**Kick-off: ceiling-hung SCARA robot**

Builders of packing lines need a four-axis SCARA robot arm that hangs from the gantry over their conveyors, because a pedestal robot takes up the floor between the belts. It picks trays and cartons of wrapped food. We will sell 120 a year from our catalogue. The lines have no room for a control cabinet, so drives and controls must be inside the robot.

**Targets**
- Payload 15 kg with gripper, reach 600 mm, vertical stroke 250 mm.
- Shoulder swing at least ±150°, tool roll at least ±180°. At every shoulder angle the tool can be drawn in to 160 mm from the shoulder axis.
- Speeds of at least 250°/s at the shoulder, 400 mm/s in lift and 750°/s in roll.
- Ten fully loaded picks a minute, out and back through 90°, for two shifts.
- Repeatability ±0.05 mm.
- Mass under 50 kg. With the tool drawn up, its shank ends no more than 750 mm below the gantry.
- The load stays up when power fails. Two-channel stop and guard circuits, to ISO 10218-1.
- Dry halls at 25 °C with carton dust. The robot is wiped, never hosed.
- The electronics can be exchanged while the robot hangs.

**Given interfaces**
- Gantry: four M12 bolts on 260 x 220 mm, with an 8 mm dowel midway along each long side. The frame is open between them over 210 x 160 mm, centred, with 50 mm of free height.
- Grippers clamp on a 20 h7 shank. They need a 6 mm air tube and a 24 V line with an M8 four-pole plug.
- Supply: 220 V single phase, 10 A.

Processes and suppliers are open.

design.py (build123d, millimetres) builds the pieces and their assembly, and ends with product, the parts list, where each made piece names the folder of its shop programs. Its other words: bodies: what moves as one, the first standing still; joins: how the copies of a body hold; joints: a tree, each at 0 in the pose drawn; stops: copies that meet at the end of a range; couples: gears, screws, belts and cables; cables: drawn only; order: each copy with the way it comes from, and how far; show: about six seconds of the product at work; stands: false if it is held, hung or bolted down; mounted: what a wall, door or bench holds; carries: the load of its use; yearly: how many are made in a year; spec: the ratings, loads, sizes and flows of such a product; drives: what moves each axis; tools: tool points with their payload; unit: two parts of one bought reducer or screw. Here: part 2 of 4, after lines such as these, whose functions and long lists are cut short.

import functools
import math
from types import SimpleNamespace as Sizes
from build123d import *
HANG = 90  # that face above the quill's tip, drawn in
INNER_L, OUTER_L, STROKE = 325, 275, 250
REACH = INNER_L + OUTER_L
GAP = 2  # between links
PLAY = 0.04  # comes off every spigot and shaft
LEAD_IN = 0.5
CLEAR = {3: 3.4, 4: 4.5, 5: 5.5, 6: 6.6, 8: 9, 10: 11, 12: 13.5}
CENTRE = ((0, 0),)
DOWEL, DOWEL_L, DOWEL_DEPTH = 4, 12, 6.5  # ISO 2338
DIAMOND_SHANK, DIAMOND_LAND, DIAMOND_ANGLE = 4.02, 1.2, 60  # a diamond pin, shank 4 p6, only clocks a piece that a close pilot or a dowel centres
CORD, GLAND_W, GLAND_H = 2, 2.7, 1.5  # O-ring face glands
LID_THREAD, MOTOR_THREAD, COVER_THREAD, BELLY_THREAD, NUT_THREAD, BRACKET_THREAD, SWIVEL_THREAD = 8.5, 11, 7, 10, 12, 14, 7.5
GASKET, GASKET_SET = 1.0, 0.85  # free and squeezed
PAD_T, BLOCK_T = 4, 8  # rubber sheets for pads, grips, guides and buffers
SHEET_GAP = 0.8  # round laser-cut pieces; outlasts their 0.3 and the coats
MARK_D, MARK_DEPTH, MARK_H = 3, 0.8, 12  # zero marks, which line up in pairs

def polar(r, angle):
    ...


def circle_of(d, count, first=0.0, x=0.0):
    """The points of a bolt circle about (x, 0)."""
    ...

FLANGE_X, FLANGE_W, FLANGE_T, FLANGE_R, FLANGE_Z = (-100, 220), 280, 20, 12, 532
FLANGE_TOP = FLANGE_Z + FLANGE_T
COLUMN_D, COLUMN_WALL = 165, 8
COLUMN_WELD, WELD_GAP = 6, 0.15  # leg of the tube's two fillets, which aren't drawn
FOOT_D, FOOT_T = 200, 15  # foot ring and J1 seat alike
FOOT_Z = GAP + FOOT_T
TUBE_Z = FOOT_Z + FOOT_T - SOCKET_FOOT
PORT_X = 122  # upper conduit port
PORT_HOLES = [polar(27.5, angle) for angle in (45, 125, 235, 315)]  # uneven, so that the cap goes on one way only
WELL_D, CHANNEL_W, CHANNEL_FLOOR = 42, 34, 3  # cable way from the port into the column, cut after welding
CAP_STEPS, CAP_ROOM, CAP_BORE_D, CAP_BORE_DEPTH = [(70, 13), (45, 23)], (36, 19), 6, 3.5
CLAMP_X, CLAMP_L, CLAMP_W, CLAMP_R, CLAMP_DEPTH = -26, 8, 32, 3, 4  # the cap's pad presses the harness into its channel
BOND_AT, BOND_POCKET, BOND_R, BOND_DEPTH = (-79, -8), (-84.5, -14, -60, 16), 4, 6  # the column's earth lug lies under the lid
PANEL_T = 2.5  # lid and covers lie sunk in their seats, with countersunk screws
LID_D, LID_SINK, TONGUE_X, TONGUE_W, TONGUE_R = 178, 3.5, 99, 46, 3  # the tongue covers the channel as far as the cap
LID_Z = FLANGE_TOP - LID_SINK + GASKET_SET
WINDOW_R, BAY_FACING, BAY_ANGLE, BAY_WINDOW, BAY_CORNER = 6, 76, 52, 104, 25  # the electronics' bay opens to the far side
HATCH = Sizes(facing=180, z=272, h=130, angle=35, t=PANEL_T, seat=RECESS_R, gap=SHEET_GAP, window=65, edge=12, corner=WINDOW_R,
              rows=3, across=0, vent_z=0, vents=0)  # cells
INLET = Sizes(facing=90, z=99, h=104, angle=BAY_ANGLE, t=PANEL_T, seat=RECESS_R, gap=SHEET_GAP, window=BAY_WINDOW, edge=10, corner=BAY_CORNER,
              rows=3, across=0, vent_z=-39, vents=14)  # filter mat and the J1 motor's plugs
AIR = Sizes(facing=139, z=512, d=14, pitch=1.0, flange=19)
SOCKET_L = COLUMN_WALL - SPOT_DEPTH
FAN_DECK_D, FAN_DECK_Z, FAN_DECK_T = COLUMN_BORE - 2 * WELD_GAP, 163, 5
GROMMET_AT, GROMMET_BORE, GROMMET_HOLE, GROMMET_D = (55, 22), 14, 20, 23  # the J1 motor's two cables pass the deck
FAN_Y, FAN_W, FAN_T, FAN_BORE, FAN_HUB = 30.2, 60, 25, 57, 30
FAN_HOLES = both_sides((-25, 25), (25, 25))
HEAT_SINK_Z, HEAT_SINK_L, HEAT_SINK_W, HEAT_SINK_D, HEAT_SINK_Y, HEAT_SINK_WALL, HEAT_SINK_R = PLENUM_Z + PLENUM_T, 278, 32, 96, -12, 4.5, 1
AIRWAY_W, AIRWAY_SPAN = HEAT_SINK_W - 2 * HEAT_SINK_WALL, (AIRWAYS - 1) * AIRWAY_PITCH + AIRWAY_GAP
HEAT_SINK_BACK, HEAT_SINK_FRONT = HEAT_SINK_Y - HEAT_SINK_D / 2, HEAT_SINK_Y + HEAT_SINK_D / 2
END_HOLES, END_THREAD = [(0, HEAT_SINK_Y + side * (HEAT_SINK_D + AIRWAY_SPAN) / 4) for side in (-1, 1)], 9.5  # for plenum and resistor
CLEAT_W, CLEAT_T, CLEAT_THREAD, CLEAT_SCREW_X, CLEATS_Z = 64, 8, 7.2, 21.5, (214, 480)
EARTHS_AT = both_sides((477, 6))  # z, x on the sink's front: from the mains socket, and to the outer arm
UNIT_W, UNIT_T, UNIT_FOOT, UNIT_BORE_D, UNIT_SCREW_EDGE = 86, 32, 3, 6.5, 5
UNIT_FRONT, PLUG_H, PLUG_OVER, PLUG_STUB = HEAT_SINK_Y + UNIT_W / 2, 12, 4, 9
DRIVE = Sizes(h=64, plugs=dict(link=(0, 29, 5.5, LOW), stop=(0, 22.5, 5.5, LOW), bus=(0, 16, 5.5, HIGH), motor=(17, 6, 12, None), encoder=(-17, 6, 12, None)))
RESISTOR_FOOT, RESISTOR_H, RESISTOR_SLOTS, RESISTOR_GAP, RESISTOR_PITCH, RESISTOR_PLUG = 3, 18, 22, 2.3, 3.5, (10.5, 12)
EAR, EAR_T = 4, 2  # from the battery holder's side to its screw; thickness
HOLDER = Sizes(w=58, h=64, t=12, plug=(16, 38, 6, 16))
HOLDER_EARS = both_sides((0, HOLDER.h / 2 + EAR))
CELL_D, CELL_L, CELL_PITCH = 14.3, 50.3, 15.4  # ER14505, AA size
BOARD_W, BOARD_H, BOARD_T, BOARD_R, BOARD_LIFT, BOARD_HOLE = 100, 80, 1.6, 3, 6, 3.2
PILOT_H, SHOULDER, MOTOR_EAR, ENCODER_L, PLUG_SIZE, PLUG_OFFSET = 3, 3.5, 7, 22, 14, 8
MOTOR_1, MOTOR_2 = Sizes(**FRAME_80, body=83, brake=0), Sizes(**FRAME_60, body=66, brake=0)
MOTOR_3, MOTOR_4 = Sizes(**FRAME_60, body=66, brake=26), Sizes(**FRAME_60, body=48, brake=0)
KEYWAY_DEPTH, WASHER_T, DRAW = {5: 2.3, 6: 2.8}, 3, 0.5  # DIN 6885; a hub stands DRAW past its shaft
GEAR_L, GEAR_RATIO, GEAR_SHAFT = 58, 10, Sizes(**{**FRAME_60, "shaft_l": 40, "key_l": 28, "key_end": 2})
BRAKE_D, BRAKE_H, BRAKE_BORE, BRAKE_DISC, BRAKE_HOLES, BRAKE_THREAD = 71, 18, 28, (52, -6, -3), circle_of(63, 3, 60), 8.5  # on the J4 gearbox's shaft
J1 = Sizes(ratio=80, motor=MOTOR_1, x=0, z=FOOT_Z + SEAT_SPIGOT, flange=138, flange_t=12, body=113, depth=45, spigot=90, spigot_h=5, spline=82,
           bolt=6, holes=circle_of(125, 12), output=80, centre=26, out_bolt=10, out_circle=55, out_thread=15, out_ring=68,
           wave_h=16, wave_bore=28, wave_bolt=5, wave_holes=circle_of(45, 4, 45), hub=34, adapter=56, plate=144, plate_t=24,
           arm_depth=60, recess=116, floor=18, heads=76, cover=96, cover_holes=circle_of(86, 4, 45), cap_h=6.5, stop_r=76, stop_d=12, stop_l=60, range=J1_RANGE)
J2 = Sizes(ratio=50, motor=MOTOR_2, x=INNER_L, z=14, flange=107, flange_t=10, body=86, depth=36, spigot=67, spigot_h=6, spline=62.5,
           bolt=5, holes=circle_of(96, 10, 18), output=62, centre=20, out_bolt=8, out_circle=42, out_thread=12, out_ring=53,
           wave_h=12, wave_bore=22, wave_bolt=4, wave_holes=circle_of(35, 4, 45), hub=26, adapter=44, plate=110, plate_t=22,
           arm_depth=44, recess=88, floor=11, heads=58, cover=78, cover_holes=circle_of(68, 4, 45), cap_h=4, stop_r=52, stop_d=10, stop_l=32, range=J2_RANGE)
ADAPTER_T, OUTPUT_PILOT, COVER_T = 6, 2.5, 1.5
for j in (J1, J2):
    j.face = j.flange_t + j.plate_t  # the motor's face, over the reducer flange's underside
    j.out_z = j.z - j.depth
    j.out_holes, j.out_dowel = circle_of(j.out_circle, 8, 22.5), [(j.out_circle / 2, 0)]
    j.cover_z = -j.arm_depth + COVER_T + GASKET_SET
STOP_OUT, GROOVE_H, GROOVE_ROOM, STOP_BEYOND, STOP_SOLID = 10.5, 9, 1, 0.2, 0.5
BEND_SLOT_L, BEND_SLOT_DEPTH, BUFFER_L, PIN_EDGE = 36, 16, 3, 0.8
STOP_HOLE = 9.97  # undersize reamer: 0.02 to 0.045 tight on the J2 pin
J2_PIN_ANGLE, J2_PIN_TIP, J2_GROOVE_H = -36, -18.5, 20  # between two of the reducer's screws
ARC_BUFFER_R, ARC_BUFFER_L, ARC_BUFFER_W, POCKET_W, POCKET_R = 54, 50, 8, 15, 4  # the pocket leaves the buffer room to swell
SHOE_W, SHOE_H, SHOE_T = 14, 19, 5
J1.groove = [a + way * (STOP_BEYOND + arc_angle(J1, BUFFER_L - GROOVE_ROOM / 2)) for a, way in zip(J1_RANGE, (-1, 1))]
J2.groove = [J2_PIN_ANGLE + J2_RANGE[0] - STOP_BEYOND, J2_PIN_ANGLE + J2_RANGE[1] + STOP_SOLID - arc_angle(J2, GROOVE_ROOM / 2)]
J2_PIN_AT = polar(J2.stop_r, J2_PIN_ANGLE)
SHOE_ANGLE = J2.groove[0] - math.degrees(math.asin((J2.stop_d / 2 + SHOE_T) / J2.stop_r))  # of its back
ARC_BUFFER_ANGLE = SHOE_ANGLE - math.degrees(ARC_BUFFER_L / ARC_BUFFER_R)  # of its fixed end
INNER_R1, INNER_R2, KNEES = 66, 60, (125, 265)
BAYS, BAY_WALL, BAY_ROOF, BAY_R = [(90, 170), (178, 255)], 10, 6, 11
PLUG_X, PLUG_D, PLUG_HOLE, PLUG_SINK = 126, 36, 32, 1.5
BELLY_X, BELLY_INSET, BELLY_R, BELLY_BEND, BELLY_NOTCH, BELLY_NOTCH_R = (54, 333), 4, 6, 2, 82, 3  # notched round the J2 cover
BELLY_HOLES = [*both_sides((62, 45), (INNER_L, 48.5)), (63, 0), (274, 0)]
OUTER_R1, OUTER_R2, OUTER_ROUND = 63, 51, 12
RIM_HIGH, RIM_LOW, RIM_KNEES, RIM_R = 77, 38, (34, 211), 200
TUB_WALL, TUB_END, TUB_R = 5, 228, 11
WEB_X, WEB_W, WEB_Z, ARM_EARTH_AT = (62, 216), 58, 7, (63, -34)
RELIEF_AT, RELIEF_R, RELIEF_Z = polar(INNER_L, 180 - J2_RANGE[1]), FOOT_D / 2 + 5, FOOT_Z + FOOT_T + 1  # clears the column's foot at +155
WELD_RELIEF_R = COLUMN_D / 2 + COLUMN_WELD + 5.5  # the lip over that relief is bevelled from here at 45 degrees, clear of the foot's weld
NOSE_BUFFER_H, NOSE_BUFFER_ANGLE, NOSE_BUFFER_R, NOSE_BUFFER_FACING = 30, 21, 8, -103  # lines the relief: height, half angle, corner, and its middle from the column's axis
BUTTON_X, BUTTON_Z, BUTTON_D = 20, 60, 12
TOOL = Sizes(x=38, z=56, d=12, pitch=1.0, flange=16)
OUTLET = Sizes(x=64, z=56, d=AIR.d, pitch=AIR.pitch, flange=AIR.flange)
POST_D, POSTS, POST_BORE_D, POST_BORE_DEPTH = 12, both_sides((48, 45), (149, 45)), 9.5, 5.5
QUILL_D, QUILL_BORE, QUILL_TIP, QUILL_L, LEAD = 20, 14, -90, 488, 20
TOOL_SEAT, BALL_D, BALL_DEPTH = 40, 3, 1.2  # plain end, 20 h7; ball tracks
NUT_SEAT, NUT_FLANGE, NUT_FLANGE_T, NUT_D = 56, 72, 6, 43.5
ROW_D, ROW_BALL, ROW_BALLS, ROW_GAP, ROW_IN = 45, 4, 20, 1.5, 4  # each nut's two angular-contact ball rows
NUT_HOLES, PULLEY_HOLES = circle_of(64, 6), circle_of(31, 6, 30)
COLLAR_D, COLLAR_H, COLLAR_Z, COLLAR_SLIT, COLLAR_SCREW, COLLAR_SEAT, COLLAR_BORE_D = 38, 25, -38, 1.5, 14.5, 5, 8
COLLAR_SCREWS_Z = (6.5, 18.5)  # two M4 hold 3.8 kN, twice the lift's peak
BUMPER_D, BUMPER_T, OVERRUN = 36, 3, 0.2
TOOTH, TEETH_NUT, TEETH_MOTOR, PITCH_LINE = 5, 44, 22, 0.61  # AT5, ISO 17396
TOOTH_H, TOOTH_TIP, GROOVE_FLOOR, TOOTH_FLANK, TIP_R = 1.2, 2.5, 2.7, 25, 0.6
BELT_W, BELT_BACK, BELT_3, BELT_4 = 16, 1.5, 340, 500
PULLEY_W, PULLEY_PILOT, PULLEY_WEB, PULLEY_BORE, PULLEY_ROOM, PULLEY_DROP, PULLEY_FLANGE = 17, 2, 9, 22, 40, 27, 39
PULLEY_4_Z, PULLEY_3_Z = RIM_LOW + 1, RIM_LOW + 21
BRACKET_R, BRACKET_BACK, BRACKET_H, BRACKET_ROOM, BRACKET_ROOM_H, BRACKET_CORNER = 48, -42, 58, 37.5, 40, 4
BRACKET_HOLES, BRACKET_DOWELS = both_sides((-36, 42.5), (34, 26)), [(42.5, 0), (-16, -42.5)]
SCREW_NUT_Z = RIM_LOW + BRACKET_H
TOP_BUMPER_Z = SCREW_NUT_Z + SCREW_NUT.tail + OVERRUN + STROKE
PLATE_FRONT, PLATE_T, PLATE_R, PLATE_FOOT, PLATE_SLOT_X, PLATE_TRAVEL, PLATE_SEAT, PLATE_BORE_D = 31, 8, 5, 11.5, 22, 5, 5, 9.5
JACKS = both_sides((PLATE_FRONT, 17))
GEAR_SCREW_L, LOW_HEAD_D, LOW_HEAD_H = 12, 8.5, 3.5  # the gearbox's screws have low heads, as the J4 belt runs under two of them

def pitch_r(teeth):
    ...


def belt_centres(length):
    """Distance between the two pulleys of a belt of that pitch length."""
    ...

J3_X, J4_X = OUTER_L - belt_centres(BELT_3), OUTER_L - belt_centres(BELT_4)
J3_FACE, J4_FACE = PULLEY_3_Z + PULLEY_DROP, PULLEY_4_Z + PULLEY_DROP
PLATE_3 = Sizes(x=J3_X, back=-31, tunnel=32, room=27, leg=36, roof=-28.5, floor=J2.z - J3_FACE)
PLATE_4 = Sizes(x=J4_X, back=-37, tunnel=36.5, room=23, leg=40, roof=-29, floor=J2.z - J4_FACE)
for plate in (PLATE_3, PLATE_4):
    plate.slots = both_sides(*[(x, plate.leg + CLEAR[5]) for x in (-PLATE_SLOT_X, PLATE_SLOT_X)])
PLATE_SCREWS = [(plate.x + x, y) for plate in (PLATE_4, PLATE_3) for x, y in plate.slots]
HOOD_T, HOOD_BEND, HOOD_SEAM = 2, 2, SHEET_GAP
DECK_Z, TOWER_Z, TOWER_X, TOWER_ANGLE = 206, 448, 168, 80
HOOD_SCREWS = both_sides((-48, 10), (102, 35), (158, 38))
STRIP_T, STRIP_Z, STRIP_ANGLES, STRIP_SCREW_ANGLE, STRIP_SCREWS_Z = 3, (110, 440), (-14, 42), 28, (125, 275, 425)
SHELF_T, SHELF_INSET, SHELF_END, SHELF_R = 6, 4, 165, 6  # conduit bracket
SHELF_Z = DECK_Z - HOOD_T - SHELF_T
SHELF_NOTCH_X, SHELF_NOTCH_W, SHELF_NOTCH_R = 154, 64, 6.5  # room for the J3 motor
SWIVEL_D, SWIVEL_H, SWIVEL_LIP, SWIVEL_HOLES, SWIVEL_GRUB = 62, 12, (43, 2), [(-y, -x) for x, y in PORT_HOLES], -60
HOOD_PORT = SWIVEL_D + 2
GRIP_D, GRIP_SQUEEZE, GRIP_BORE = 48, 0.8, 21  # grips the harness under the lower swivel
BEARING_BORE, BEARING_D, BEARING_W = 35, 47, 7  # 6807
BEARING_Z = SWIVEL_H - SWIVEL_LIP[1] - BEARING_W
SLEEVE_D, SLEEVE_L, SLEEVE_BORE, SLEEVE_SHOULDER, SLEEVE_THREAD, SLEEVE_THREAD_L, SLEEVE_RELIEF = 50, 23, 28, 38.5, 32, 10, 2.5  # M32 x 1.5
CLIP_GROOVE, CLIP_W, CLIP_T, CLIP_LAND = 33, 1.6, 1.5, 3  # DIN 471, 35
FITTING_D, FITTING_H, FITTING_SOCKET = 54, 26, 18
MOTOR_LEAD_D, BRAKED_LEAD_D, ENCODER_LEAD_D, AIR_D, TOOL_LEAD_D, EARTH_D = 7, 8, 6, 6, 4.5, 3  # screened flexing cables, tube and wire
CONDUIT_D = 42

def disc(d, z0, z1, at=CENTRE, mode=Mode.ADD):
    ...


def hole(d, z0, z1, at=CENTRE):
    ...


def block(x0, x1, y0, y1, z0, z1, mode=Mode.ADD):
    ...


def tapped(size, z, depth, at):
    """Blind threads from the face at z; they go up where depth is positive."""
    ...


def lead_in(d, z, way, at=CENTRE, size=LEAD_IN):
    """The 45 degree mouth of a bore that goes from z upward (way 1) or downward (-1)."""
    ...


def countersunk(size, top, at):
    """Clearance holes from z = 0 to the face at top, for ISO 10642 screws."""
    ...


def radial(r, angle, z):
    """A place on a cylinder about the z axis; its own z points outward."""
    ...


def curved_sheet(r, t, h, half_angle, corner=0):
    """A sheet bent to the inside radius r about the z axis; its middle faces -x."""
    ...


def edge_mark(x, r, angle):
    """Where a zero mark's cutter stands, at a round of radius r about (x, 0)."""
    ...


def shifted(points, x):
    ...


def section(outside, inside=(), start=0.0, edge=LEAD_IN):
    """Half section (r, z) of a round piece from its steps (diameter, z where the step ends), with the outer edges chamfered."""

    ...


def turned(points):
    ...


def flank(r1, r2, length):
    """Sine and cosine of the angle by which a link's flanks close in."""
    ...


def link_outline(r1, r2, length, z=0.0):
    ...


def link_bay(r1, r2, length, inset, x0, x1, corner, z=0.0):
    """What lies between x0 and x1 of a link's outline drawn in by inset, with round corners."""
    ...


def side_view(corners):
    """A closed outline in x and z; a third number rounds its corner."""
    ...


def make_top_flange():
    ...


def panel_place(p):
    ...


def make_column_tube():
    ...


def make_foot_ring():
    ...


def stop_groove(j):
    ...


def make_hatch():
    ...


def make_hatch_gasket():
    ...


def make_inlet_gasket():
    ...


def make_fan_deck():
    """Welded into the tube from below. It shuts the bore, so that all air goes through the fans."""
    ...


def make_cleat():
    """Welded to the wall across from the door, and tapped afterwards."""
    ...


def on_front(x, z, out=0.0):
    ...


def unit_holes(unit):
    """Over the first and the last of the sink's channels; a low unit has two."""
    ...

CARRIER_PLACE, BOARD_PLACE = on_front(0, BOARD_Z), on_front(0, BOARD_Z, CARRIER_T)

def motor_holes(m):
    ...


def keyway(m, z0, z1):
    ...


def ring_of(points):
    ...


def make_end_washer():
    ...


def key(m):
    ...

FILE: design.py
def make_j4_brake_disc():
    """The friction disc on its hub, which lies under the pulley's; z = 0 as for the brake."""
    (d, low, high), m, hub = BRAKE_DISC, GEAR_SHAFT, BRAKE_BORE - 4
    bottom, top = (-length - DRAW - PLATE_4.roof for length in (m.shaft_l, MOTOR_3.shaft_l))
    with BuildPart() as rotor:
        turned(section([(hub, low), (d, high), (hub, top)], [(m.shaft, top)], bottom, 0.3))
        keyway(m, bottom, top)
    return rotor.part


# ================================================================ inner arm
def belly_line(drop, x0, x1):
    """The inner arm's underside from x0 to x1, or a line that far below it."""
    lean = drop * math.tan(math.atan2(J1.arm_depth - J2.arm_depth, KNEES[1] - KNEES[0]) / 2)
    low, high = -J1.arm_depth - drop, -J2.arm_depth - drop
    return [(x0, low), (KNEES[0] + lean, low), (KNEES[1] + lean, high), (x1, high)]


def belly_z(x):
    return -J1.arm_depth if x < KNEES[0] else -J2.arm_depth


def bay_outline(x0, x1, z=0.0):
    return link_bay(INNER_R1, INNER_R2, INNER_L, BAY_WALL, x0, x1, BAY_R, z)


MARK_AT = edge_mark(INNER_L, INNER_R2, -90)
SHOULDER_MARK = [(FOOT_D / 2 + MARK_D, 0)]


def bend_slot():
    with BuildSketch() as slot:
        with Locations((J1.stop_r, 0)):
            SlotOverall(BEND_SLOT_L, J1.stop_d + GROOVE_ROOM, rotation=90)
    return slot.sketch


def buffer_pocket():
    with BuildSketch() as pocket:
        with BuildLine(mode=Mode.PRIVATE):
            middle = CenterArc((INNER_L, 0), ARC_BUFFER_R, ARC_BUFFER_ANGLE, J2.groove[0] - ARC_BUFFER_ANGLE)
        trace(middle, POCKET_W)
        fillet(pocket.vertices(), POCKET_R)
    return pocket.sketch


def make_inner_arm():
    x0, x1 = -2 * INNER_R1, INNER_L + 2 * INNER_R2
    with BuildPart() as arm:
        extrude(link_outline(INNER_R1, INNER_R2, INNER_L), J1.arm_depth, dir=(0, 0, -1))
        extrude(side_view([*belly_line(0, x0, x1), (x1, 1), (x0, 1)]), 2 * INNER_R1, both=True, mode=Mode.INTERSECT)
        for bay in BAYS:
            extrude(bay_outline(*bay, -BAY_ROOF), J1.arm_depth, dir=(0, 0, -1), mode=Mode.SUBTRACT)
        for j in (J1, J2):
            axis = [(j.x, 0)]
            hole(j.recess, j.out_z + OUTPUT_PILOT, 0, axis)  # also catches grease from the output seal
            hole(j.output, j.out_z, 0, axis)
            lead_in(j.output, j.out_z + OUTPUT_PILOT, -1, axis)
            hole(j.heads, -j.arm_depth, j.out_z - j.floor, axis)
            hole(j.cover + 2 * SHEET_GAP, -j.arm_depth, j.cover_z, axis)
            hole(j.centre, -j.arm_depth, j.out_z, axis)  # reaches the motor's end screw, so that the motor comes out with the arm in place
            hole(CLEAR[j.out_bolt], -j.arm_depth, j.out_z, shifted(j.out_holes, j.x))
            hole(DOWEL, j.out_z - DOWEL_DEPTH, j.out_z, shifted(j.out_dowel, j.x))
            tapped(3, j.cover_z, COVER_THREAD, shifted(j.cover_holes, j.x))
        for way in (stop_groove(J2), buffer_pocket()):
            extrude(way, J2_GROOVE_H, dir=(0, 0, -1), mode=Mode.SUBTRACT)
        hole(J1.stop_d, STOP_OUT - J1.stop_l, 0, [(J1.stop_r, 0)])
        extrude(bend_slot(), BEND_SLOT_DEPTH, dir=(0, 0, -1), mode=Mode.SUBTRACT)
        hole(PLUG_HOLE, -BAY_ROOF, 0, [(PLUG_X, 0)])
        hole(PLUG_D + 0.4, -PLUG_SINK, 0, [(PLUG_X, 0)])
        hole(MARK_D, -MARK_H, 0, MARK_AT)
        hole(MARK_D, -MARK_DEPTH, 0, SHOULDER_MARK)
        for x, y in BELLY_HOLES:
            tapped(4, belly_z(x), BELLY_THREAD, [(x, y)])
    return arm.part


def belly_outline():
    plan = link_bay(INNER_R1, INNER_R2, INNER_L, BELLY_INSET, *BELLY_X, BELLY_R)
    with BuildSketch() as outline:
        add(plan)
        with Locations((INNER_L, 0)):
            Circle(BELLY_NOTCH / 2, mode=Mode.SUBTRACT)
        fillet([v for v in outline.vertices().group_by(Axis.X)[-1] if abs(v.Y) < BELLY_NOTCH / 2], BELLY_NOTCH_R)
    return outline.sketch


def make_belly_cover():
    x0, x1 = BELLY_X[0] - 1, BELLY_X[1] + 1
    inner, outer = belly_line(0, x0, x1), belly_line(COVER_T, x0, x1)
    tight, wide = BELLY_BEND, BELLY_BEND + COVER_T
    with BuildPart() as cover:
        extrude(side_view([outer[0], (*outer[1], wide), (*outer[2], tight), outer[3], inner[3], (*inner[2], wide), (*inner[1], tight), inner[0]]), INNER_R1, both=True)
        extrude(belly_outline(), 2 * J1.arm_depth, both=True, mode=Mode.INTERSECT)
        hole(CLEAR[4], -2 * J1.arm_depth, 0, BELLY_HOLES)
    return cover.part


def round_cover(j, t, window=0):
    with BuildPart() as cover:
        disc(j.cover, 0, t)
        hole(CLEAR[3], 0, t, j.cover_holes)
        if window:
            hole(window, 0, t)
    return cover.part


def make_j1_cover():
    return round_cover(J1, COVER_T)


def make_j2_cover():
    return round_cover(J2, COVER_T)


def make_j1_gasket():
    return round_cover(J1, GASKET, J1.heads)


def make_j2_gasket():
    return round_cover(J2, GASKET, J2.heads)


def make_buffer():
    """Fills a round end of the J1 stop groove; its flat faces the pin."""
    w = J1.stop_d + GROOVE_ROOM
    with BuildPart() as pad:
        with BuildSketch():
            Circle(w / 2)
            with Locations((w / 2 - BUFFER_L, 0)):
                Rectangle(w, 2 * w, align=(Align.MIN, Align.CENTER), mode=Mode.INTERSECT)
        extrude(amount=BLOCK_T)
    return pad.part


BUFFER_PLACES = [Location((*polar(J1.stop_r, a), GAP + GROOVE_H - BLOCK_T), (0, 0, a + way * 90)) for a, way in zip(J1.groove, (-1, 1))]


def make_j2_buffer():
    """A straight bar, bent into its pocket; it is glued at its two ends only."""
    with BuildPart() as bar:
        with BuildSketch(Plane.XZ):
            with Locations((ARC_BUFFER_R, J2_GROOVE_H / 2)):
                Rectangle(ARC_BUFFER_W, J2_GROOVE_H)
        revolve(axis=Axis.Z, revolution_arc=SHOE_ANGLE - ARC_BUFFER_ANGLE)
    return bar.part


def make_buffer_shoe():
    """Fills the buffer's pocket like a piston, so that the pin can't slip past the buffer."""
    with BuildPart() as shoe:
        with BuildSketch():
            RectangleRounded(SHOE_W, SHOE_H, 1)
        extrude(amount=SHOE_T)
    return shoe.part


def make_j1_stop_pin():
    """From quenched and tempered bar, not hardened further: it must bend."""
    return ring_of(section([(J1.stop_d - PLAY, J1.stop_l)], edge=PIN_EDGE))


def make_j2_stop_pin():
    """ISO 8734, m6"""
    return ring_of(section([(J2.stop_d + 0.015, J2.stop_l)], edge=PIN_EDGE))


def sealing_cap(j):
    """A rubber cup, open toward the grease."""
    with BuildPart() as cup:
        turned(section([(j.centre + 0.5, j.cap_h)], edge=0.3))
        hole(j.centre - 2, 1.2, j.cap_h)
    return cup.part


def make_blanking_plug():
    with BuildPart() as plug:
        turned(section([(PLUG_HOLE + 1.2, -BAY_ROOF), (PLUG_HOLE + 0.3, -PLUG_SINK), (PLUG_D, 0)], start=-BAY_ROOF - 2, edge=0.3))
        hole(PLUG_HOLE - 4, -4, 0)
    return plug.part


# ================================================================ outer arm
def rim_line(lift=0.0):
    return [(-2 * OUTER_R1, RIM_HIGH + lift), (RIM_KNEES[0], RIM_HIGH + lift, RIM_R), (RIM_KNEES[1], RIM_LOW + lift, RIM_R), (OUTER_L + 2 * OUTER_R2, RIM_LOW + lift)]


def tub_outline(z=0.0):
    return link_bay(OUTER_R1, OUTER_R2, OUTER_L, TUB_WALL, -2 * OUTER_R1, TUB_END, TUB_R, z)


def rounding_outline(z=0.0):
    """The lower edge is rounded along this line, so that the round fades out toward the elbow."""
    return link_outline(OUTER_R1 + OUTER_ROUND + 2, OUTER_R2 + 0.3, OUTER_L, z)


def on_far_flank(x, z):
    s, c = flank(OUTER_R1, OUTER_R2, OUTER_L)
    return Location(Plane((x, (OUTER_R1 - x * s) / c, z), x_dir=(0, 0, 1), z_dir=(s, c, 0)))


BUTTON_PLACE, TOOL.place, OUTLET.place = on_far_flank(BUTTON_X, BUTTON_Z), on_far_flank(TOOL.x, TOOL.z), on_far_flank(OUTLET.x, OUTLET.z)
FLANK_THREADS = ((BUTTON_D, BUTTON_PLACE), (TOOL.d, TOOL.place), (OUTLET.d, OUTLET.place))  # all of pitch 1
ELBOW_MARK = edge_mark(0, OUTER_R1, -90)
NOSE_MARK = edge_mark(OUTER_L, OUTER_R2, 0)  # J4 is at zero with the collar's slit under it, J3 with the bumper on the nut


def make_outer_arm():
    rim, quill = rim_line(), [(OUTER_L, 0)]
    with BuildPart() as arm:
        extrude(rounding_outline(GAP), RIM_HIGH, dir=(0, 0, 1))
        fillet(arm.edges().group_by(Axis.Z)[0], OUTER_ROUND)
        extrude(link_outline(OUTER_R1, OUTER_R2, OUTER_L), 2 * RIM_HIGH, both=True, mode=Mode.INTERSECT)
        extrude(side_view([(rim[-1][0], 0), *rim[::-1], (rim[0][0], 0)]), 2 * OUTER_R1, both=True, mode=Mode.INTERSECT)
        extrude(tub_outline(J2.z), RIM_HIGH, dir=(0, 0, 1), mode=Mode.SUBTRACT)
        with BuildSketch(Plane.XY.offset(WEB_Z)):
            with Locations((sum(WEB_X) / 2, 0)):
                RectangleRounded(WEB_X[1] - WEB_X[0], WEB_W, TUB_R)
        extrude(amount=J2.z, mode=Mode.SUBTRACT)
        hole(2 * RELIEF_R, 0, RELIEF_Z, [RELIEF_AT])
        lead_in(COLUMN_D, RELIEF_Z, 1, [RELIEF_AT], WELD_RELIEF_R - COLUMN_D / 2)
        hole(J2.body, 0, J2.z)
        lead_in(J2.body, J2.z, -1)
        hole(J2.bolt, 0, J2.z, J2.holes)
        hole(5, 0, J2.z, PLATE_SCREWS)  # M5
        hole(4, 0, J2.z, [ARM_EARTH_AT])  # M4
        hole(STOP_HOLE, 0, J2.z, [J2_PIN_AT])
        hole(CLEAR[5], 0, J2.z, POSTS)
        hole(POST_BORE_D, 0, GAP + POST_BORE_DEPTH, POSTS)
        hole(NUT_SEAT, 0, RIM_LOW, quill)
        lead_in(NUT_SEAT, GAP, 1, quill)
        tapped(4, GAP, NUT_THREAD, shifted(NUT_HOLES, OUTER_L))
        tapped(5, RIM_LOW, -BRACKET_THREAD, shifted(BRACKET_HOLES, OUTER_L))
        hole(DOWEL, RIM_LOW - DOWEL_DEPTH, RIM_LOW, shifted(BRACKET_DOWELS, OUTER_L))
        hole(MARK_D, 0, MARK_H, ELBOW_MARK)
        hole(MARK_D, RIM_LOW - MARK_H, RIM_LOW, NOSE_MARK)
        for size, place in FLANK_THREADS:
            with Locations(place):
                Cylinder(size / 2, 3 * TUB_WALL, mode=Mode.SUBTRACT)
    return arm.part


def make_nose_buffer():
    """A strip of 70 Shore A, bonded to the relief's bare wall with rubber-toughened cyanoacrylate, against the lip; the spline nut's flange lies under it."""
    return curved_sheet(RELIEF_R - PAD_T, PAD_T, NOSE_BUFFER_H, NOSE_BUFFER_ANGLE, NOSE_BUFFER_R)


def bracket_outline():
    with BuildSketch() as outline:
        Circle(BRACKET_R)
        with Locations((BRACKET_BACK, 0)):
            Rectangle(2 * BRACKET_R, 2 * BRACKET_R, align=(Align.MAX, Align.CENTER), mode=Mode.SUBTRACT)
            Rectangle(-BRACKET_BACK, 2 * BRACKET_R, align=(Align.MIN, Align.CENTER))
        fillet(outline.vertices().group_by(Axis.X)[0], BRACKET_CORNER)
    return outline.sketch


def make_nut_bracket():
    """Bridges both pulleys and carries the screw nut; open toward the motors."""
    with BuildPart() as bracket:
        extrude(bracket_outline(), BRACKET_H, dir=(0, 0, 1))
        hole(2 * BRACKET_ROOM, 0, BRACKET_ROOM_H)
        block(BRACKET_BACK, 0, -BRACKET_ROOM, BRACKET_ROOM, 0, BRACKET_ROOM_H, Mode.SUBTRACT)
        hole(NUT_SEAT, 0, BRACKET_H)
        lead_in(NUT_SEAT, BRACKET_H, -1)
        tapped(4, BRACKET_H, -NUT_THREAD, NUT_HOLES)
        hole(CLEAR[5], 0, BRACKET_H, BRACKET_HOLES)
        hole(DOWEL, 0, DOWEL_DEPTH, BRACKET_DOWELS)
    return bracket.part


def tip_d(teeth):
    return 2 * (pitch_r(teeth) - PITCH_LINE)


def tooth_outline(floor):
    """A belt's tooth or a pulley's groove, that wide at its floor; x points outward from the pulley's tip circle."""
    top = floor / 2 + (TOOTH_H + 0.3) * math.tan(math.radians(TOOTH_FLANK))
    return (-TOOTH_H, floor / 2), (-TOOTH_H, -floor / 2), (0.3, -top), (0.3, top)


def toothed_rim(teeth, z):
    r = tip_d(teeth) / 2
    with BuildSketch(Plane.XY.offset(z)) as rim:
        Circle(r)
        with PolarLocations(r, teeth):
            Polygon(*tooth_outline(GROOVE_FLOOR), align=None, mode=Mode.SUBTRACT)
        fillet([v for v in rim.vertices() if math.hypot(v.X, v.Y) > r - 0.01 and abs(v.Y) > 0.01], TIP_R)
    return rim.sketch


def make_nut_pulley():
    with BuildPart() as pulley:
        extrude(toothed_rim(TEETH_NUT, 0), PULLEY_W, dir=(0, 0, 1))
        hole(PULLEY_BORE, 0, PULLEY_W)
        hole(NUT_D, 0, PULLEY_PILOT)
        lead_in(NUT_D, 0, 1, size=0.3)
        hole(PULLEY_ROOM, PULLEY_WEB, PULLEY_W)
        hole(CLEAR[4], 0, PULLEY_W, PULLEY_HOLES)
    return pulley.part


def make_motor_pulley():
    """z = 0 is the motor's face."""
    m, z = MOTOR_3, -PULLEY_DROP
    with BuildPart() as pulley:
        extrude(toothed_rim(TEETH_MOTOR, z), PULLEY_W, dir=(0, 0, 1))
        disc(PULLEY_FLANGE, z - 1, z)
        disc(PULLEY_FLANGE, z + PULLEY_W, z + PULLEY_W + 1)
        disc(23, -m.shaft_l - DRAW, -SHOULDER)
        hole(m.shaft, -2 * m.shaft_l, 0)
        keyway(m, -2 * m.shaft_l, 0)
    return pulley.part


def belt(length):
    """A closed toothed belt; the nut's pulley is at the origin, the motor's toward -x."""
    big, small, centres = pitch_r(TEETH_NUT), pitch_r(TEETH_MOTOR), belt_centres(length)
    s, c = flank(big, small, centres)
    wrap = math.pi - math.acos(s)

    def tooth(run):
        """Where a tooth stands, that far along the belt, and the angle at which the belt's back faces there."""
        if run <= big * wrap:
            angle = 180 - math.degrees(run / big)
            return *polar(big - PITCH_LINE, angle), angle
        if run <= big * wrap + centres * c:
            along = run - big * wrap
            return (big - PITCH_LINE) * s + along * c, (big - PITCH_LINE) * c - along * s, math.degrees(math.acos(s))
        angle = math.degrees((length / 2 - run) / small)
        x, y = polar(small - PITCH_LINE, angle)
        return centres + x, y, angle

    half = [tooth(TOOTH * k) for k in range(length // TOOTH // 2 + 1)]
    teeth = half + [(x, -y, -angle) for x, y, angle in half[1:-1]]
    back, inside = (link_outline(big - PITCH_LINE + t, small - PITCH_LINE + t, centres) for t in (BELT_BACK, 0))
    with BuildPart() as band:
        with BuildSketch(Plane.XY.rotated((0, 0, 180))):
            add(back)
            add(inside, mode=Mode.SUBTRACT)
            with Locations(*[Location((x, y, 0), (0, 0, angle)) for x, y, angle in teeth]):
                Polygon(*tooth_outline(TOOTH_TIP), align=None)
        extrude(amount=BELT_W)
    return band.part


def motor_plate(p, geared):
    """z = 0 is the face for the motor, or for the gearbox, which is screwed on from below and has the brake under its pulley."""
    m = MOTOR_3
    with BuildPart() as saddle:
        with BuildSketch(Plane.XY.offset(p.floor)):
            with Locations(((p.back + PLATE_FRONT) / 2, 0)):
                RectangleRounded(PLATE_FRONT - p.back, 2 * (p.leg + PLATE_FOOT), PLATE_R)
            with Locations(*p.slots):
                SlotCenterToCenter(PLATE_TRAVEL, CLEAR[5], mode=Mode.SUBTRACT)
        extrude(amount=PLATE_T)
        block(p.back, PLATE_FRONT, -p.leg, p.leg, p.floor, 0)
        block(p.back, PLATE_FRONT, -p.tunnel, p.tunnel, p.floor, p.roof, Mode.SUBTRACT)
        hole(2 * p.room, p.roof, -PLATE_T)
        block(0, PLATE_FRONT, -p.room, p.room, p.roof, -PLATE_T, Mode.SUBTRACT)
        hole(m.pilot, -PLATE_T, 0)
        lead_in(m.pilot, 0, -1)
        with Locations(*[Location((x, y, -PLATE_T / 2), (0, 90, 0)) for x, y in JACKS]):
            Cylinder(4 / 2, PLATE_FRONT, mode=Mode.SUBTRACT)  # M4
        if geared:
            hole(CLEAR[m.bolt], p.roof, 0, motor_holes(m))
            hole(PLATE_BORE_D, p.roof, -PLATE_SEAT, motor_holes(m))
            tapped(4, p.roof, BRAKE_THREAD, BRAKE_HOLES)
        else:
            tapped(m.bolt, 0, -MOTOR_THREAD, motor_holes(m))
    return saddle.part


def make_j3_motor_plate():
    return motor_plate(PLATE_3, False)


def make_j4_motor_plate():
    return motor_plate(PLATE_4, True)


POST_L, POST_THREAD = SHELF_Z - J2.z, 13


def make_post():
    with BuildPart() as post:
        turned(section([(POST_D, POST_L)]))
        tapped(5, 0, POST_THREAD, CENTRE)
        tapped(5, POST_L, -POST_THREAD, CENTRE)
    return post.part


def shelf_outline():
    plan = link_bay(OUTER_R1, OUTER_R2, OUTER_L, SHELF_INSET, -2 * OUTER_R1, SHELF_END, SHELF_R)
    with BuildSketch() as outline:
        add(plan)
        with Locations((SHELF_NOTCH_X, 0)):
            RectangleRounded(SHELF_NOTCH_W, SHELF_NOTCH_W, SHELF_NOTCH_R, align=(Align.MIN, Align.CENTER), mode=Mode.SUBTRACT)
    return outline.sketch

def make_conduit_bracket():
    with BuildPart() as shelf:
        extrude(shelf_outline(), SHELF_T, dir=(0, 0, 1))
        hole(WELL_D, 0, SHELF_T)
        hole(GRIP_D, 0, PAD_T)
        hole(CLEAR[3], 0, SHELF_T, SWIVEL_HOLES)
        hole(4, 0, SHELF_T, HOOD_SCREWS)  # M4
        countersunk(5, SHELF_T, POSTS)
    return shelf.part


def make_harness_grip():
    """Slit, so that it goes round the laid harness before it is pushed up into its seat; the conduit's pull draws it against its ledge."""
    with BuildPart() as grip:
        with BuildSketch():
            Circle((GRIP_D + GRIP_SQUEEZE) / 2)
            Circle(GRIP_BORE / 2, mode=Mode.SUBTRACT)
            Rectangle(GRIP_D, 0.6, align=(Align.MIN, Align.CENTER), mode=Mode.SUBTRACT)
        extrude(amount=PAD_T)
    return grip.part


# ================================================================ quill; a nut's z = 0 is where its flange bears, and its pulley end points up
def row_places(n):
    return [Pos(0, 0, z) for z in (ROW_IN - NUT_FLANGE_T, n.ring - ROW_IN)]


def raceways(n):
    with Locations(*row_places(n)):
        Torus(ROW_D / 2, (ROW_BALL + PLAY / 2) / 2, mode=Mode.SUBTRACT)


def make_ball_row():
    with BuildPart() as row:
        turned(section([(ROW_D + 0.8, 2.6)], [(ROW_D - 0.8, 2.6)], -2.6, 0))
        with PolarLocations(ROW_D / 2, ROW_BALLS, 180 / ROW_BALLS):
            Sphere(ROW_BALL / 2, rotation=(0, 90, 0))
    return row.part


def nut_ring(n):
    with BuildPart() as ring:
        turned(section([(NUT_FLANGE, 0), (NUT_SEAT - PLAY, n.ring)], [(ROW_D + ROW_GAP, n.ring)], -NUT_FLANGE_T, 0.3))
        raceways(n)
        hole(CLEAR[4], -NUT_FLANGE_T, 0, NUT_HOLES)
    return ring.part


SPLINE_TRACKS = circle_of(QUILL_D + BALL_D - 2 * BALL_DEPTH, 3, 90)


def nut(n, splined):
    nose = [(n.nose, -NUT_FLANGE_T - 1)] if n.nose > NUT_D else []
    with BuildPart() as body:
        turned(section([*nose, (NUT_D - PLAY, n.end)], [(QUILL_D + PLAY, n.end)], -n.tail, 0.3))
        raceways(n)
        hole(4, n.end - 11, n.end, PULLEY_HOLES)
        if splined:
            disc(BALL_D - 0.08, 0, n.end - 14, SPLINE_TRACKS)
    return body.part


def make_quill():
    """Hollow ball screw and spline shaft. Tool seat: 20 h7 with a flat and a conical seat."""
    r, track = QUILL_D / 2, (QUILL_D + BALL_D) / 2 - BALL_DEPTH
    turn = Edge.make_helix(LEAD, LEAD, track)
    groove = Solid.sweep(Face(Wire.make_circle(BALL_D / 2, Plane((track, 0, 0), x_dir=(1, 0, 0), z_dir=(0, 1, 0)))), Wire([turn]), is_frenet=True)
    with BuildPart() as shaft:
        turned(section([(QUILL_D - PLAY / 2, QUILL_L)], [(QUILL_BORE, QUILL_L)]))
        for k in range((QUILL_L - TOOL_SEAT - 4) // LEAD):
            add(groove.moved(Location((0, 0, TOOL_SEAT + LEAD * k), (0, 0, 120))), mode=Mode.SUBTRACT, clean=False)
        hole(BALL_D, TOOL_SEAT, QUILL_L, SPLINE_TRACKS)
        block(r - 1, r, -r, r, 10, 20, Mode.SUBTRACT)
        with Locations(Location((-r + 0.7, 0, 15), (0, 90, 0))):
            Cone(1.5, 0, 1.5, mode=Mode.SUBTRACT)
    return shaft.part


COLLAR = section([(COLLAR_D, COLLAR_H)], [(QUILL_D, COLLAR_H)])
COLLAR_SEATS = [Location(Plane((COLLAR_SCREW, COLLAR_SEAT, z), x_dir=(1, 0, 0), z_dir=(0, 1, 0))) for z in COLLAR_SCREWS_Z]


def make_collar():
    r = COLLAR_D / 2
    with BuildPart() as collar:
        turned(COLLAR)
        block(0, r, -COLLAR_SLIT / 2, COLLAR_SLIT / 2, 0, COLLAR_H, Mode.SUBTRACT)
        for d, y0, y1 in ((COLLAR_BORE_D, COLLAR_SEAT, r), (CLEAR[4], 0, r), (4, -r, 0)):
            with Locations(*[Location((COLLAR_SCREW, (y0 + y1) / 2, z), (90, 0, 0)) for z in COLLAR_SCREWS_Z]):
                Cylinder(d / 2, y1 - y0, mode=Mode.SUBTRACT)
    return collar.part


def make_bumper():
    with BuildPart() as ring:
        disc(BUMPER_D, 0, BUMPER_T)
        hole(QUILL_D + 0.4, 0, BUMPER_T)
    return ring.part


# ================================================================ hood
def roof_line(drop):
    """The roof's top face from rear to nose, or a line that far under it."""
    lean = drop * math.tan(math.radians(TOWER_ANGLE / 2))
    top_x = TOWER_X + (TOWER_Z - DECK_Z) / math.tan(math.radians(TOWER_ANGLE))
    return [(-2 * OUTER_R1, DECK_Z - drop), (TOWER_X + lean, DECK_Z - drop, HOOD_BEND + drop), (top_x + lean, TOWER_Z - drop, HOOD_BEND + HOOD_T - drop), (OUTER_L + 2 * OUTER_R2, TOWER_Z - drop)]


def wall_view():
    return side_view([*rim_line(HOOD_SEAM), *roof_line(HOOD_T + WELD_GAP)[::-1]])


def keep_half(side):
    block(-2 * OUTER_R1, OUTER_L + 2 * OUTER_R2, side * HOOD_SEAM / 2, side * 2 * OUTER_R1, 0, 2 * TOWER_Z, Mode.INTERSECT)


def strip_screws(r):
    return [Pos(OUTER_L, 0, 0) * radial(r, STRIP_SCREW_ANGLE, z) for z in STRIP_SCREWS_Z]


def hood_wall(side):
    with BuildPart() as wall:
        extrude(link_outline(OUTER_R1, OUTER_R2, OUTER_L), TOWER_Z, dir=(0, 0, 1))
        extrude(link_outline(OUTER_R1 - HOOD_T, OUTER_R2 - HOOD_T, OUTER_L), TOWER_Z, dir=(0, 0, 1), mode=Mode.SUBTRACT)
        extrude(wall_view(), 2 * OUTER_R1, both=True, mode=Mode.INTERSECT)
        with Locations(*strip_screws(OUTER_R2)):
            Cylinder(CLEAR[3] / 2, 4 * HOOD_T, mode=Mode.SUBTRACT)
        keep_half(side)
    return wall.part


def hood_roof(side):
    with BuildPart() as roof:
        extrude(side_view([*roof_line(HOOD_T), *roof_line(0)[::-1]]), 2 * OUTER_R1, both=True)
        extrude(link_outline(OUTER_R1, OUTER_R2, OUTER_L), TOWER_Z + 1, dir=(0, 0, 1), mode=Mode.INTERSECT)
        hole(HOOD_PORT, DECK_Z - HOOD_T, DECK_Z)
        hole(CLEAR[4], DECK_Z - HOOD_T, DECK_Z, HOOD_SCREWS)
        keep_half(side)
    return roof.part


def make_hood_wall():
    return hood_wall(-1)


def make_far_hood_wall():
    return hood_wall(1)


def make_hood_roof():
    return hood_roof(-1)


def make_far_hood_roof():
    return hood_roof(1)


STRIP_R = OUTER_R2 - HOOD_T - STRIP_T


def make_nose_strip():
    """Welded into the near half; the far half is screwed to it."""
    with BuildPart() as strip:
        with BuildSketch(Plane.XZ.rotated((0, 0, STRIP_ANGLES[0]))):
            with Locations((STRIP_R, STRIP_Z[0])):
                Rectangle(STRIP_T, STRIP_Z[1] - STRIP_Z[0], align=Align.MIN)
        revolve(axis=Axis.Z, revolution_arc=STRIP_ANGLES[1] - STRIP_ANGLES[0])
        with Locations(*[radial(STRIP_R, STRIP_SCREW_ANGLE, z) for z in STRIP_SCREWS_Z]):
            Cylinder(3 / 2, 4 * STRIP_T, mode=Mode.SUBTRACT)  # M3
    return strip.part


# ================================================================ conduit swivels; z = 0 is the housing's back, the conduit leaves upward
SWIVEL_HOUSING = section([(SWIVEL_D, SWIVEL_H)], [(BEARING_D, SWIVEL_H - SWIVEL_LIP[1]), (SWIVEL_LIP[0], SWIVEL_H)])
GRUB_Z = BEARING_Z + BEARING_W / 2


def grub_place(r):
    return radial(r, SWIVEL_GRUB, GRUB_Z)


def make_swivel_housing():
    with BuildPart() as housing:
        turned(SWIVEL_HOUSING)
        tapped(3, 0, SWIVEL_THREAD, SWIVEL_HOLES)
        with Locations(grub_place(SWIVEL_D / 2)):
            Cylinder(4 / 2, SWIVEL_D - BEARING_D + 2, mode=Mode.SUBTRACT)  # M4
    return housing.part


SLEEVE_TAIL = BEARING_Z - CLIP_W - CLIP_LAND
SLEEVE = section([(BEARING_BORE + 0.01, BEARING_Z + BEARING_W), (SLEEVE_SHOULDER, SWIVEL_H + 0.5), (SLEEVE_D, SLEEVE_L)],
                 [(SLEEVE_BORE, SLEEVE_L - SLEEVE_THREAD_L - SLEEVE_RELIEF), (SLEEVE_THREAD, SLEEVE_L)], SLEEVE_TAIL, 0.3)
SLEEVE[-2:] = [(SLEEVE_BORE / 2, 0), (SLEEVE_BORE / 2 - SLEEVE_TAIL, SLEEVE_TAIL)]  # flared for the cables


def make_swivel_sleeve():
    with BuildPart() as sleeve:
        turned(SLEEVE)
        with BuildSketch(Plane.XY.offset(BEARING_Z - CLIP_W)):
            Circle(BEARING_D / 2)
            Circle(CLIP_GROOVE / 2, mode=Mode.SUBTRACT)
        extrude(amount=CLIP_W, mode=Mode.SUBTRACT)
    return sleeve.part


def make_circlip():
    with BuildPart() as clip:
        with BuildSketch():
            with Locations((0.8, 0)):
                Circle(CLIP_GROOVE / 2 + 3)
            Circle(CLIP_GROOVE / 2, mode=Mode.SUBTRACT)
            Rectangle(CLIP_GROOVE, 4, align=(Align.MAX, Align.CENTER), mode=Mode.SUBTRACT)
        extrude(amount=CLIP_T)
    return clip.part


def make_conduit_fitting():
    with BuildPart() as fitting:
        turned(section([(SLEEVE_THREAD, 0), (FITTING_D - 3, 4), (FITTING_D, FITTING_H)], [(SLEEVE_BORE - 1, FITTING_H - FITTING_SOCKET), (CONDUIT_D + 1, FITTING_H)], -SLEEVE_THREAD_L, 1))
        hole(4, 4, FITTING_H - 5, circle_of(FITTING_D + 2.4, 16))
    return fitting.part


CAP = section(CAP_STEPS, edge=1)


def make_harness_pad():
    with BuildPart() as pad:
        with BuildSketch():
            RectangleRounded(CLAMP_L - 0.6, CLAMP_W - 0.6, CLAMP_R)
        extrude(amount=BLOCK_T)
    return pad.part


def make_cap():
    """Closes the well in which the cables turn toward the column."""
    with BuildPart() as cap:
        turned(CAP)
        hole(CAP_ROOM[0], 0, CAP_ROOM[1])
        with BuildSketch():
            with Locations((CLAMP_X, 0)):
                RectangleRounded(CLAMP_L, CLAMP_W, CLAMP_R)
        extrude(amount=CLAMP_DEPTH, mode=Mode.SUBTRACT)
        hole(CLEAR[3], 0, CAP_STEPS[0][1], PORT_HOLES)
        hole(CAP_BORE_D, CAP_STEPS[0][1] - CAP_BORE_DEPTH, CAP_STEPS[0][1], PORT_HOLES)
    return cap.part


# ================================================================ bought electrics
def plug_top(layer):
    return UNIT_FRONT + PLUG_STUB if layer is None else layer + PLUG_OVER


def boxed_unit(unit):
    """A housed unit; z = 0 is its cold plate."""
    with BuildPart() as box:
        block(-UNIT_W / 2, UNIT_W / 2, -unit.h / 2, unit.h / 2, 0, UNIT_T)
        hole(CLEAR[3], 0, UNIT_FOOT, unit_holes(unit))
        hole(UNIT_BORE_D, UNIT_FOOT, UNIT_T, unit_holes(unit))
        for up, out, w, layer in unit.plugs.values():
            block(UNIT_W / 2, plug_top(layer) - HEAT_SINK_Y, up - PLUG_H / 2, up + PLUG_H / 2, out - w / 2, out + w / 2)
    return box.part


def make_braking_resistor():
    """Stands on ceramic feet over the sink's channels, whose air goes through its fins"""
    w, top, (plug_x, plug_z) = HEAT_SINK_W / 2, RESISTOR_FOOT + RESISTOR_H, RESISTOR_PLUG
    y0, y1 = HEAT_SINK_Y - AIRWAY_SPAN / 2, HEAT_SINK_Y + AIRWAY_SPAN / 2
    with BuildPart() as resistor:
        block(-w, w, y0, y1, RESISTOR_FOOT, top)
        block(-w, w, HEAT_SINK_BACK, y0, 0, RESISTOR_FOOT + EAR_T)
        block(-w, w, y1, HEAT_SINK_FRONT, 0, RESISTOR_FOOT + EAR_T)
        hole(CLEAR[3], 0, top, END_HOLES)
        with Locations((0, HEAT_SINK_Y, top)), GridLocations(0, RESISTOR_PITCH, 1, RESISTOR_SLOTS):
            Box(AIRWAY_W, RESISTOR_GAP, 2 * top, mode=Mode.SUBTRACT)
        block(2 * plug_x - w, w, y1, HEAT_SINK_FRONT, plug_z - PLUG_H / 2, plug_z + PLUG_H / 2)
    return resistor.part


CELL_PLACES = [Location((-CELL_L / 2, CELL_PITCH * (k - 1.5), EAR_T + CELL_D / 2), (0, 90, 0)) for k in range(4)]


def make_battery_holder():
    x, y, w, h = HOLDER.plug
    with BuildPart() as holder:
        block(-HOLDER.w / 2, HOLDER.w / 2, -HOLDER.h / 2, HOLDER.h / 2, 0, HOLDER.t)
        block(-EAR, EAR, -HOLDER.h / 2 - 2 * EAR, HOLDER.h / 2 + 2 * EAR, 0, EAR_T)
        hole(CLEAR[3], 0, EAR_T, HOLDER_EARS)
        block(x - w / 2, x + w / 2, y - h / 2, y + h / 2, EAR_T, HOLDER.t)
        with Locations(*CELL_PLACES):
            Cylinder(CELL_D / 2, CELL_L, align=(Align.CENTER, Align.CENTER, Align.MIN), mode=Mode.SUBTRACT)
    return holder.part


def make_cell():
    return ring_of(section([(CELL_D, CELL_L - 1.2), (5.1, CELL_L)], edge=0.3))


def panel_socket(s):
    """z = 0 lies on its spot face; the keyed contact insert is sunk in its mouth."""
    with BuildPart() as socket:
        turned(section([(s.d, 0), (s.flange, 3), (s.d, 7)], start=-SOCKET_L))
        hole(s.d - 4, -3, 7)
        block(s.d / 2 - 3.2, s.d / 2 - 1.5, -0.8, 0.8, -3, 6)
    return socket.part


def make_air_union():
    """Push-in bulkhead union for 6 mm tube."""
    with BuildPart() as inlet:
        turned(section([(AIR.d, 0), (AIR.flange, 4), (12, 18)], start=-SOCKET_L))
        hole(AIR_D + 0.1, -SOCKET_L, 18)
    return inlet.part


def make_fan():
    """z = 0 is its intake side."""
    with BuildPart() as fan:
        with BuildSketch():
            RectangleRounded(FAN_W, FAN_W, 4)
            Circle(FAN_BORE / 2, mode=Mode.SUBTRACT)
        extrude(amount=FAN_T)
        hole(CLEAR[3], 0, FAN_T, FAN_HOLES)
        disc(FAN_HUB, 2, FAN_T)
        with Locations((0, 0, FAN_T - 1)):
            for angle in (45, -45):
                Box(FAN_W, 2.5, 2, rotation=(0, 0, angle))
        with Locations((0, 0, FAN_T / 2)), PolarLocations(20, 7):
            Box(14, 1, 16, rotation=(40, 0, 0))
    return fan.part


def make_grommet():
    h = FAN_DECK_T / 2
    return ring_of(section([(GROMMET_D, -h), (GROMMET_HOLE, h), (GROMMET_D, h + 2.5)], [(GROMMET_BORE, h + 2.5)], -h - 2.5, 0.7))


def make_brake_button():
    return ring_of(section([(10, -10), (BUTTON_D, 0), (15, 1.5), (9, 3)], start=-29))


def make_earth_lug():
    with BuildPart() as lug:
        disc(8, 0, 0.8)
        block(-2, 2, 0, 8, 0, 0.8)
        block(-2, 2, 6, 12, 0, 4)
        hole(4.3, 0, 0.8)
    return lug.part


# ================================================================ standard parts
def socket_of(flats, z0, z1):
    with BuildSketch(Plane.XY.offset(z0)) as hexagon:
        RegularPolygon(flats / 2, 6, major_radius=False)
    extrude(hexagon.sketch, z1 - z0, mode=Mode.SUBTRACT)


@functools.cache
def cap_screw(d, length):
    """ISO 4762"""
    head, flats = {3: (5.5, 2.5), 4: (7, 3), 5: (8.5, 4), 6: (10, 5), 8: (13, 6), 10: (16, 8)}[d]
    with BuildPart() as screw:
        turned([(0, -length), (d / 2 - 0.4, -length), (d / 2, 0.4 - length), (d / 2, 0), (head / 2, 0), (head / 2, 0.9 * d), (0.45 * head, d), (0, d)])
        socket_of(flats, 0.45 * d, d)
    return screw.part


def low_head_screw(length):
    """DIN 7984, M5"""
    with BuildPart() as screw:
        turned(section([(5, 0), (LOW_HEAD_D, LOW_HEAD_H)], start=-length, edge=0.4))
        socket_of(3, 0.25 * LOW_HEAD_H, LOW_HEAD_H)
    return screw.part


@functools.cache
def button_screw(d, length):
    """ISO 7380"""
    r, h = 0.95 * d, 0.55 * d
    with BuildPart() as screw:
        with BuildSketch(Plane.XZ):
            with BuildLine():
                Polyline((0.52 * d, h), (0, h), (0, -length), (d / 2 - 0.4, -length), (d / 2, 0.4 - length), (d / 2, 0), (r, 0), (r, 0.15 * h))
                RadiusArc((r, 0.15 * h), (0.52 * d, h), -1.2 * d)
            make_face()
        revolve(axis=Axis.Z)
        socket_of({3: 2, 4: 2.5}[d], 0.35 * h, h)
    return screw.part


@functools.cache
def countersunk_screw(d, length):
    """ISO 10642"""
    with BuildPart() as screw:
        turned([(0, -length), (0.4 * d, -length), (d / 2, 0.1 * d - length), (d / 2, -0.62 * d), (1.12 * d, 0), (0, 0)])
        socket_of({3: 2, 5: 3}[d], -0.4 * d, 0)
    return screw.part


JACK_HEAD = 2.8


@functools.cache
def jack_screw(length):
    """ISO 4017, M4"""
    with BuildPart() as screw:
        with BuildSketch():
            RegularPolygon(7 / 2, 6, major_radius=False)
        extrude(amount=JACK_HEAD)
        turned([(0, -length), (1.55, -length), (2, 0.45 - length), (2, 0), (0, 0)])
    return screw.part


@functools.cache
def diamond_pin():
    """A round shank, and a head that is relieved along x, so that only its two lands bear."""
    r, head, shank, slope = DIAMOND_SHANK / 2, (DOWEL - PLAY) / 2, DOWEL_L / 2, math.tan(math.radians(DIAMOND_ANGLE / 2))
    tip = math.sqrt(head ** 2 - (DIAMOND_LAND / 2) ** 2) + DIAMOND_LAND / 2 / slope
    with BuildPart() as pin:
        turned([(0, 0), (r - LEAD_IN, 0), (r, LEAD_IN), (r, shank), (head, shank), (head, DOWEL_L - LEAD_IN), (head - LEAD_IN, DOWEL_L), (0, DOWEL_L)])
        with BuildSketch(Plane.XY.offset(shank)):
            Circle(DOWEL)
            Polygon((tip * slope, 0), (0, tip), (-tip * slope, 0), (0, -tip), align=None, mode=Mode.SUBTRACT)
        extrude(amount=DOWEL_L, mode=Mode.SUBTRACT)
    return pin.part


def set_screw(d, length):
    """ISO 4026"""
    with BuildPart() as screw:
        turned([(0, -length), (d / 2 - 0.45, -length), (d / 2, 0.45 - length), (d / 2, 0), (0, 0)])
        socket_of(d / 2, -0.4 * length, 0)
    return screw.part


@functools.cache
def hex_nut(d, flats, height):
    with BuildPart() as part:
        with BuildSketch():
            RegularPolygon(flats / 2, 6, major_radius=False, rotation=30)
            Circle(d / 2, mode=Mode.SUBTRACT)
        extrude(amount=height)
    return part.part


@functools.cache
def plain_ring(bore, outside, height):
    return ring_of(section([(outside, height)], [(bore, height)], edge=0))


def o_ring(bore):
    with BuildPart() as ring:
        Torus((bore + CORD) / 2, CORD / 2)
    return ring.part


def make_bearing_ring(outer):
    w, split = BEARING_W, 39
    if outer:
        return ring_of(section([(BEARING_D, w)], [(split + 0.08, 2), (split + 4, w - 2), (split + 0.08, w)], edge=0.3))
    return ring_of(section([(split, 2 + PLAY), (split + 3.9, w - 2 - PLAY), (split, w)], [(BEARING_BORE, w)], edge=0.3))


# ================================================================ places
DOWN = Rot(180, 0, 0)
BASE, ELBOW, WRIST = Pos(0, 0, HANG), Pos(INNER_L, 0, HANG), Pos(REACH, 0, HANG)
DRIVE_1, DRIVE_2 = BASE * Pos(0, 0, J1.z), ELBOW * Pos(0, 0, J2.z)
SHAFT_1, SHAFT_2 = DRIVE_1 * Pos(0, 0, J1.face), DRIVE_2 * Pos(0, 0, J2.face)
SHAFT_3, GEAR_4 = ELBOW * Pos(J3_X, 0, J3_FACE), ELBOW * Pos(J4_X, 0, J4_FACE)
SHAFT_4 = GEAR_4 * Pos(0, 0, GEAR_L)
CASE_1, CASE_2, CASE_3, CASE_4 = (shaft * Rot(0, 0, turn) for shaft, turn in ((SHAFT_1, 0), (SHAFT_2, 90), (SHAFT_3, 0), (SHAFT_4, 180)))
SPLINE_PLACE, SCREW_PLACE = WRIST * Pos(0, 0, GAP), WRIST * Pos(0, 0, SCREW_NUT_Z) * DOWN
PULLEY_PLACES = [WRIST * Pos(0, 0, PULLEY_4_Z), WRIST * Pos(0, 0, PULLEY_3_Z + PULLEY_W) * DOWN]
COLLAR_PLACES = [WRIST * Pos(0, 0, z) for z in (COLLAR_Z, TOP_BUMPER_Z + BUMPER_T)]
SWIVELS = [BASE * Pos(PORT_X, 0, FLANGE_Z) * Rot(0, 180, 0) * Rot(0, 0, -90), ELBOW * Pos(0, 0, SHELF_Z + SHELF_T)]
LID, BAY = BASE * Pos(0, 0, LID_Z), BASE * Rot(0, 0, BAY_FACING - 90)
BRAKE_4, SUNK = GEAR_4 * Pos(0, 0, PLATE_4.roof), 0.1  # a countersunk head lies that far under its face
SINK_EARTHS = [BAY * on_front(x, z) * Rot(0, 0, math.copysign(90, x)) for z, x in EARTHS_AT]
EARTH_PLACES = [SINK_EARTHS[0], BASE * Pos(*BOND_AT, FLANGE_TOP - LID_SINK - BOND_DEPTH), ELBOW * Pos(*ARM_EARTH_AT, J2.z), SINK_EARTHS[1]]
HOLDER.place = Location(Plane((PANEL_T + BOARD_LIFT + 0.05 - COLUMN_D / 2, 0, HATCH.z), x_dir=(0, 1, 0), z_dir=(1, 0, 0)))


def spread(place, points, z, part, turn=Location()):
    return [place * Pos(x, y, z) * turn * part for x, y in points]


def end_of(shaft, m, below=0.0):
    """Under the hub on a motor's shaft."""
    return shaft * Pos(0, 0, -m.shaft_l - DRAW - below) * DOWN


if __name__ == "__main__":
    dowel = ring_of(section([(DOWEL, DOWEL_L)], edge=0.4))
    buffer, key_60, end_washer, motor_pulley, nut_pulley = make_buffer(), key(MOTOR_2), make_end_washer(), make_motor_pulley(), make_nut_pulley()
    collar, bumper, post, cleat, fan, spacer = make_collar(), make_bumper(), make_post(), make_cleat(), make_fan(), plain_ring(3.2, 6, BOARD_LIFT)
    housing, sleeve, circlip, fitting, grub = make_swivel_housing(), make_swivel_sleeve(), make_circlip(), make_conduit_fitting(), set_screw(4, 6)
    bearing_outer, bearing_inner, servo_drive, cell = make_bearing_ring(True), make_bearing_ring(False), boxed_unit(DRIVE), make_cell()
    ball_row, earth_lug, air_union = make_ball_row(), make_earth_lug(), make_air_union()
    board_place, holder_place = BAY * BOARD_PLACE, BASE * HOLDER.place
    shaft_ends = ((SHAFT_2, MOTOR_2), (SHAFT_3, MOTOR_3), (GEAR_4, GEAR_SHAFT))
    assembly = Compound(children=[
        BASE * Pos(0, 0, FLANGE_Z) * make_top_flange(),  # Top flange-1
        BASE * Pos(0, 0, TUBE_Z) * make_column_tube(),  # Column tube-1
        BASE * Pos(0, 0, FOOT_Z) * make_foot_ring(),  # Foot ring-1
        BAY * Pos(0, 0, FAN_DECK_Z) * make_fan_deck(),  # Fan deck-1
        *[BAY * Pos(0, 0, z - CLEAT_T / 2) * cleat for z in CLEATS_Z],  # Cleat
        BAY * Pos(*GROMMET_AT, FAN_DECK_Z + FAN_DECK_T / 2) * make_grommet(),  # Grommet-1
        BASE * panel_place(HATCH) * make_hatch_gasket(),  # Hatch gasket-1
        BASE * panel_place(INLET) * make_inlet_gasket(),  # Inlet gasket-1
        BASE * panel_place(HATCH) * make_hatch(),  # Hatch-1
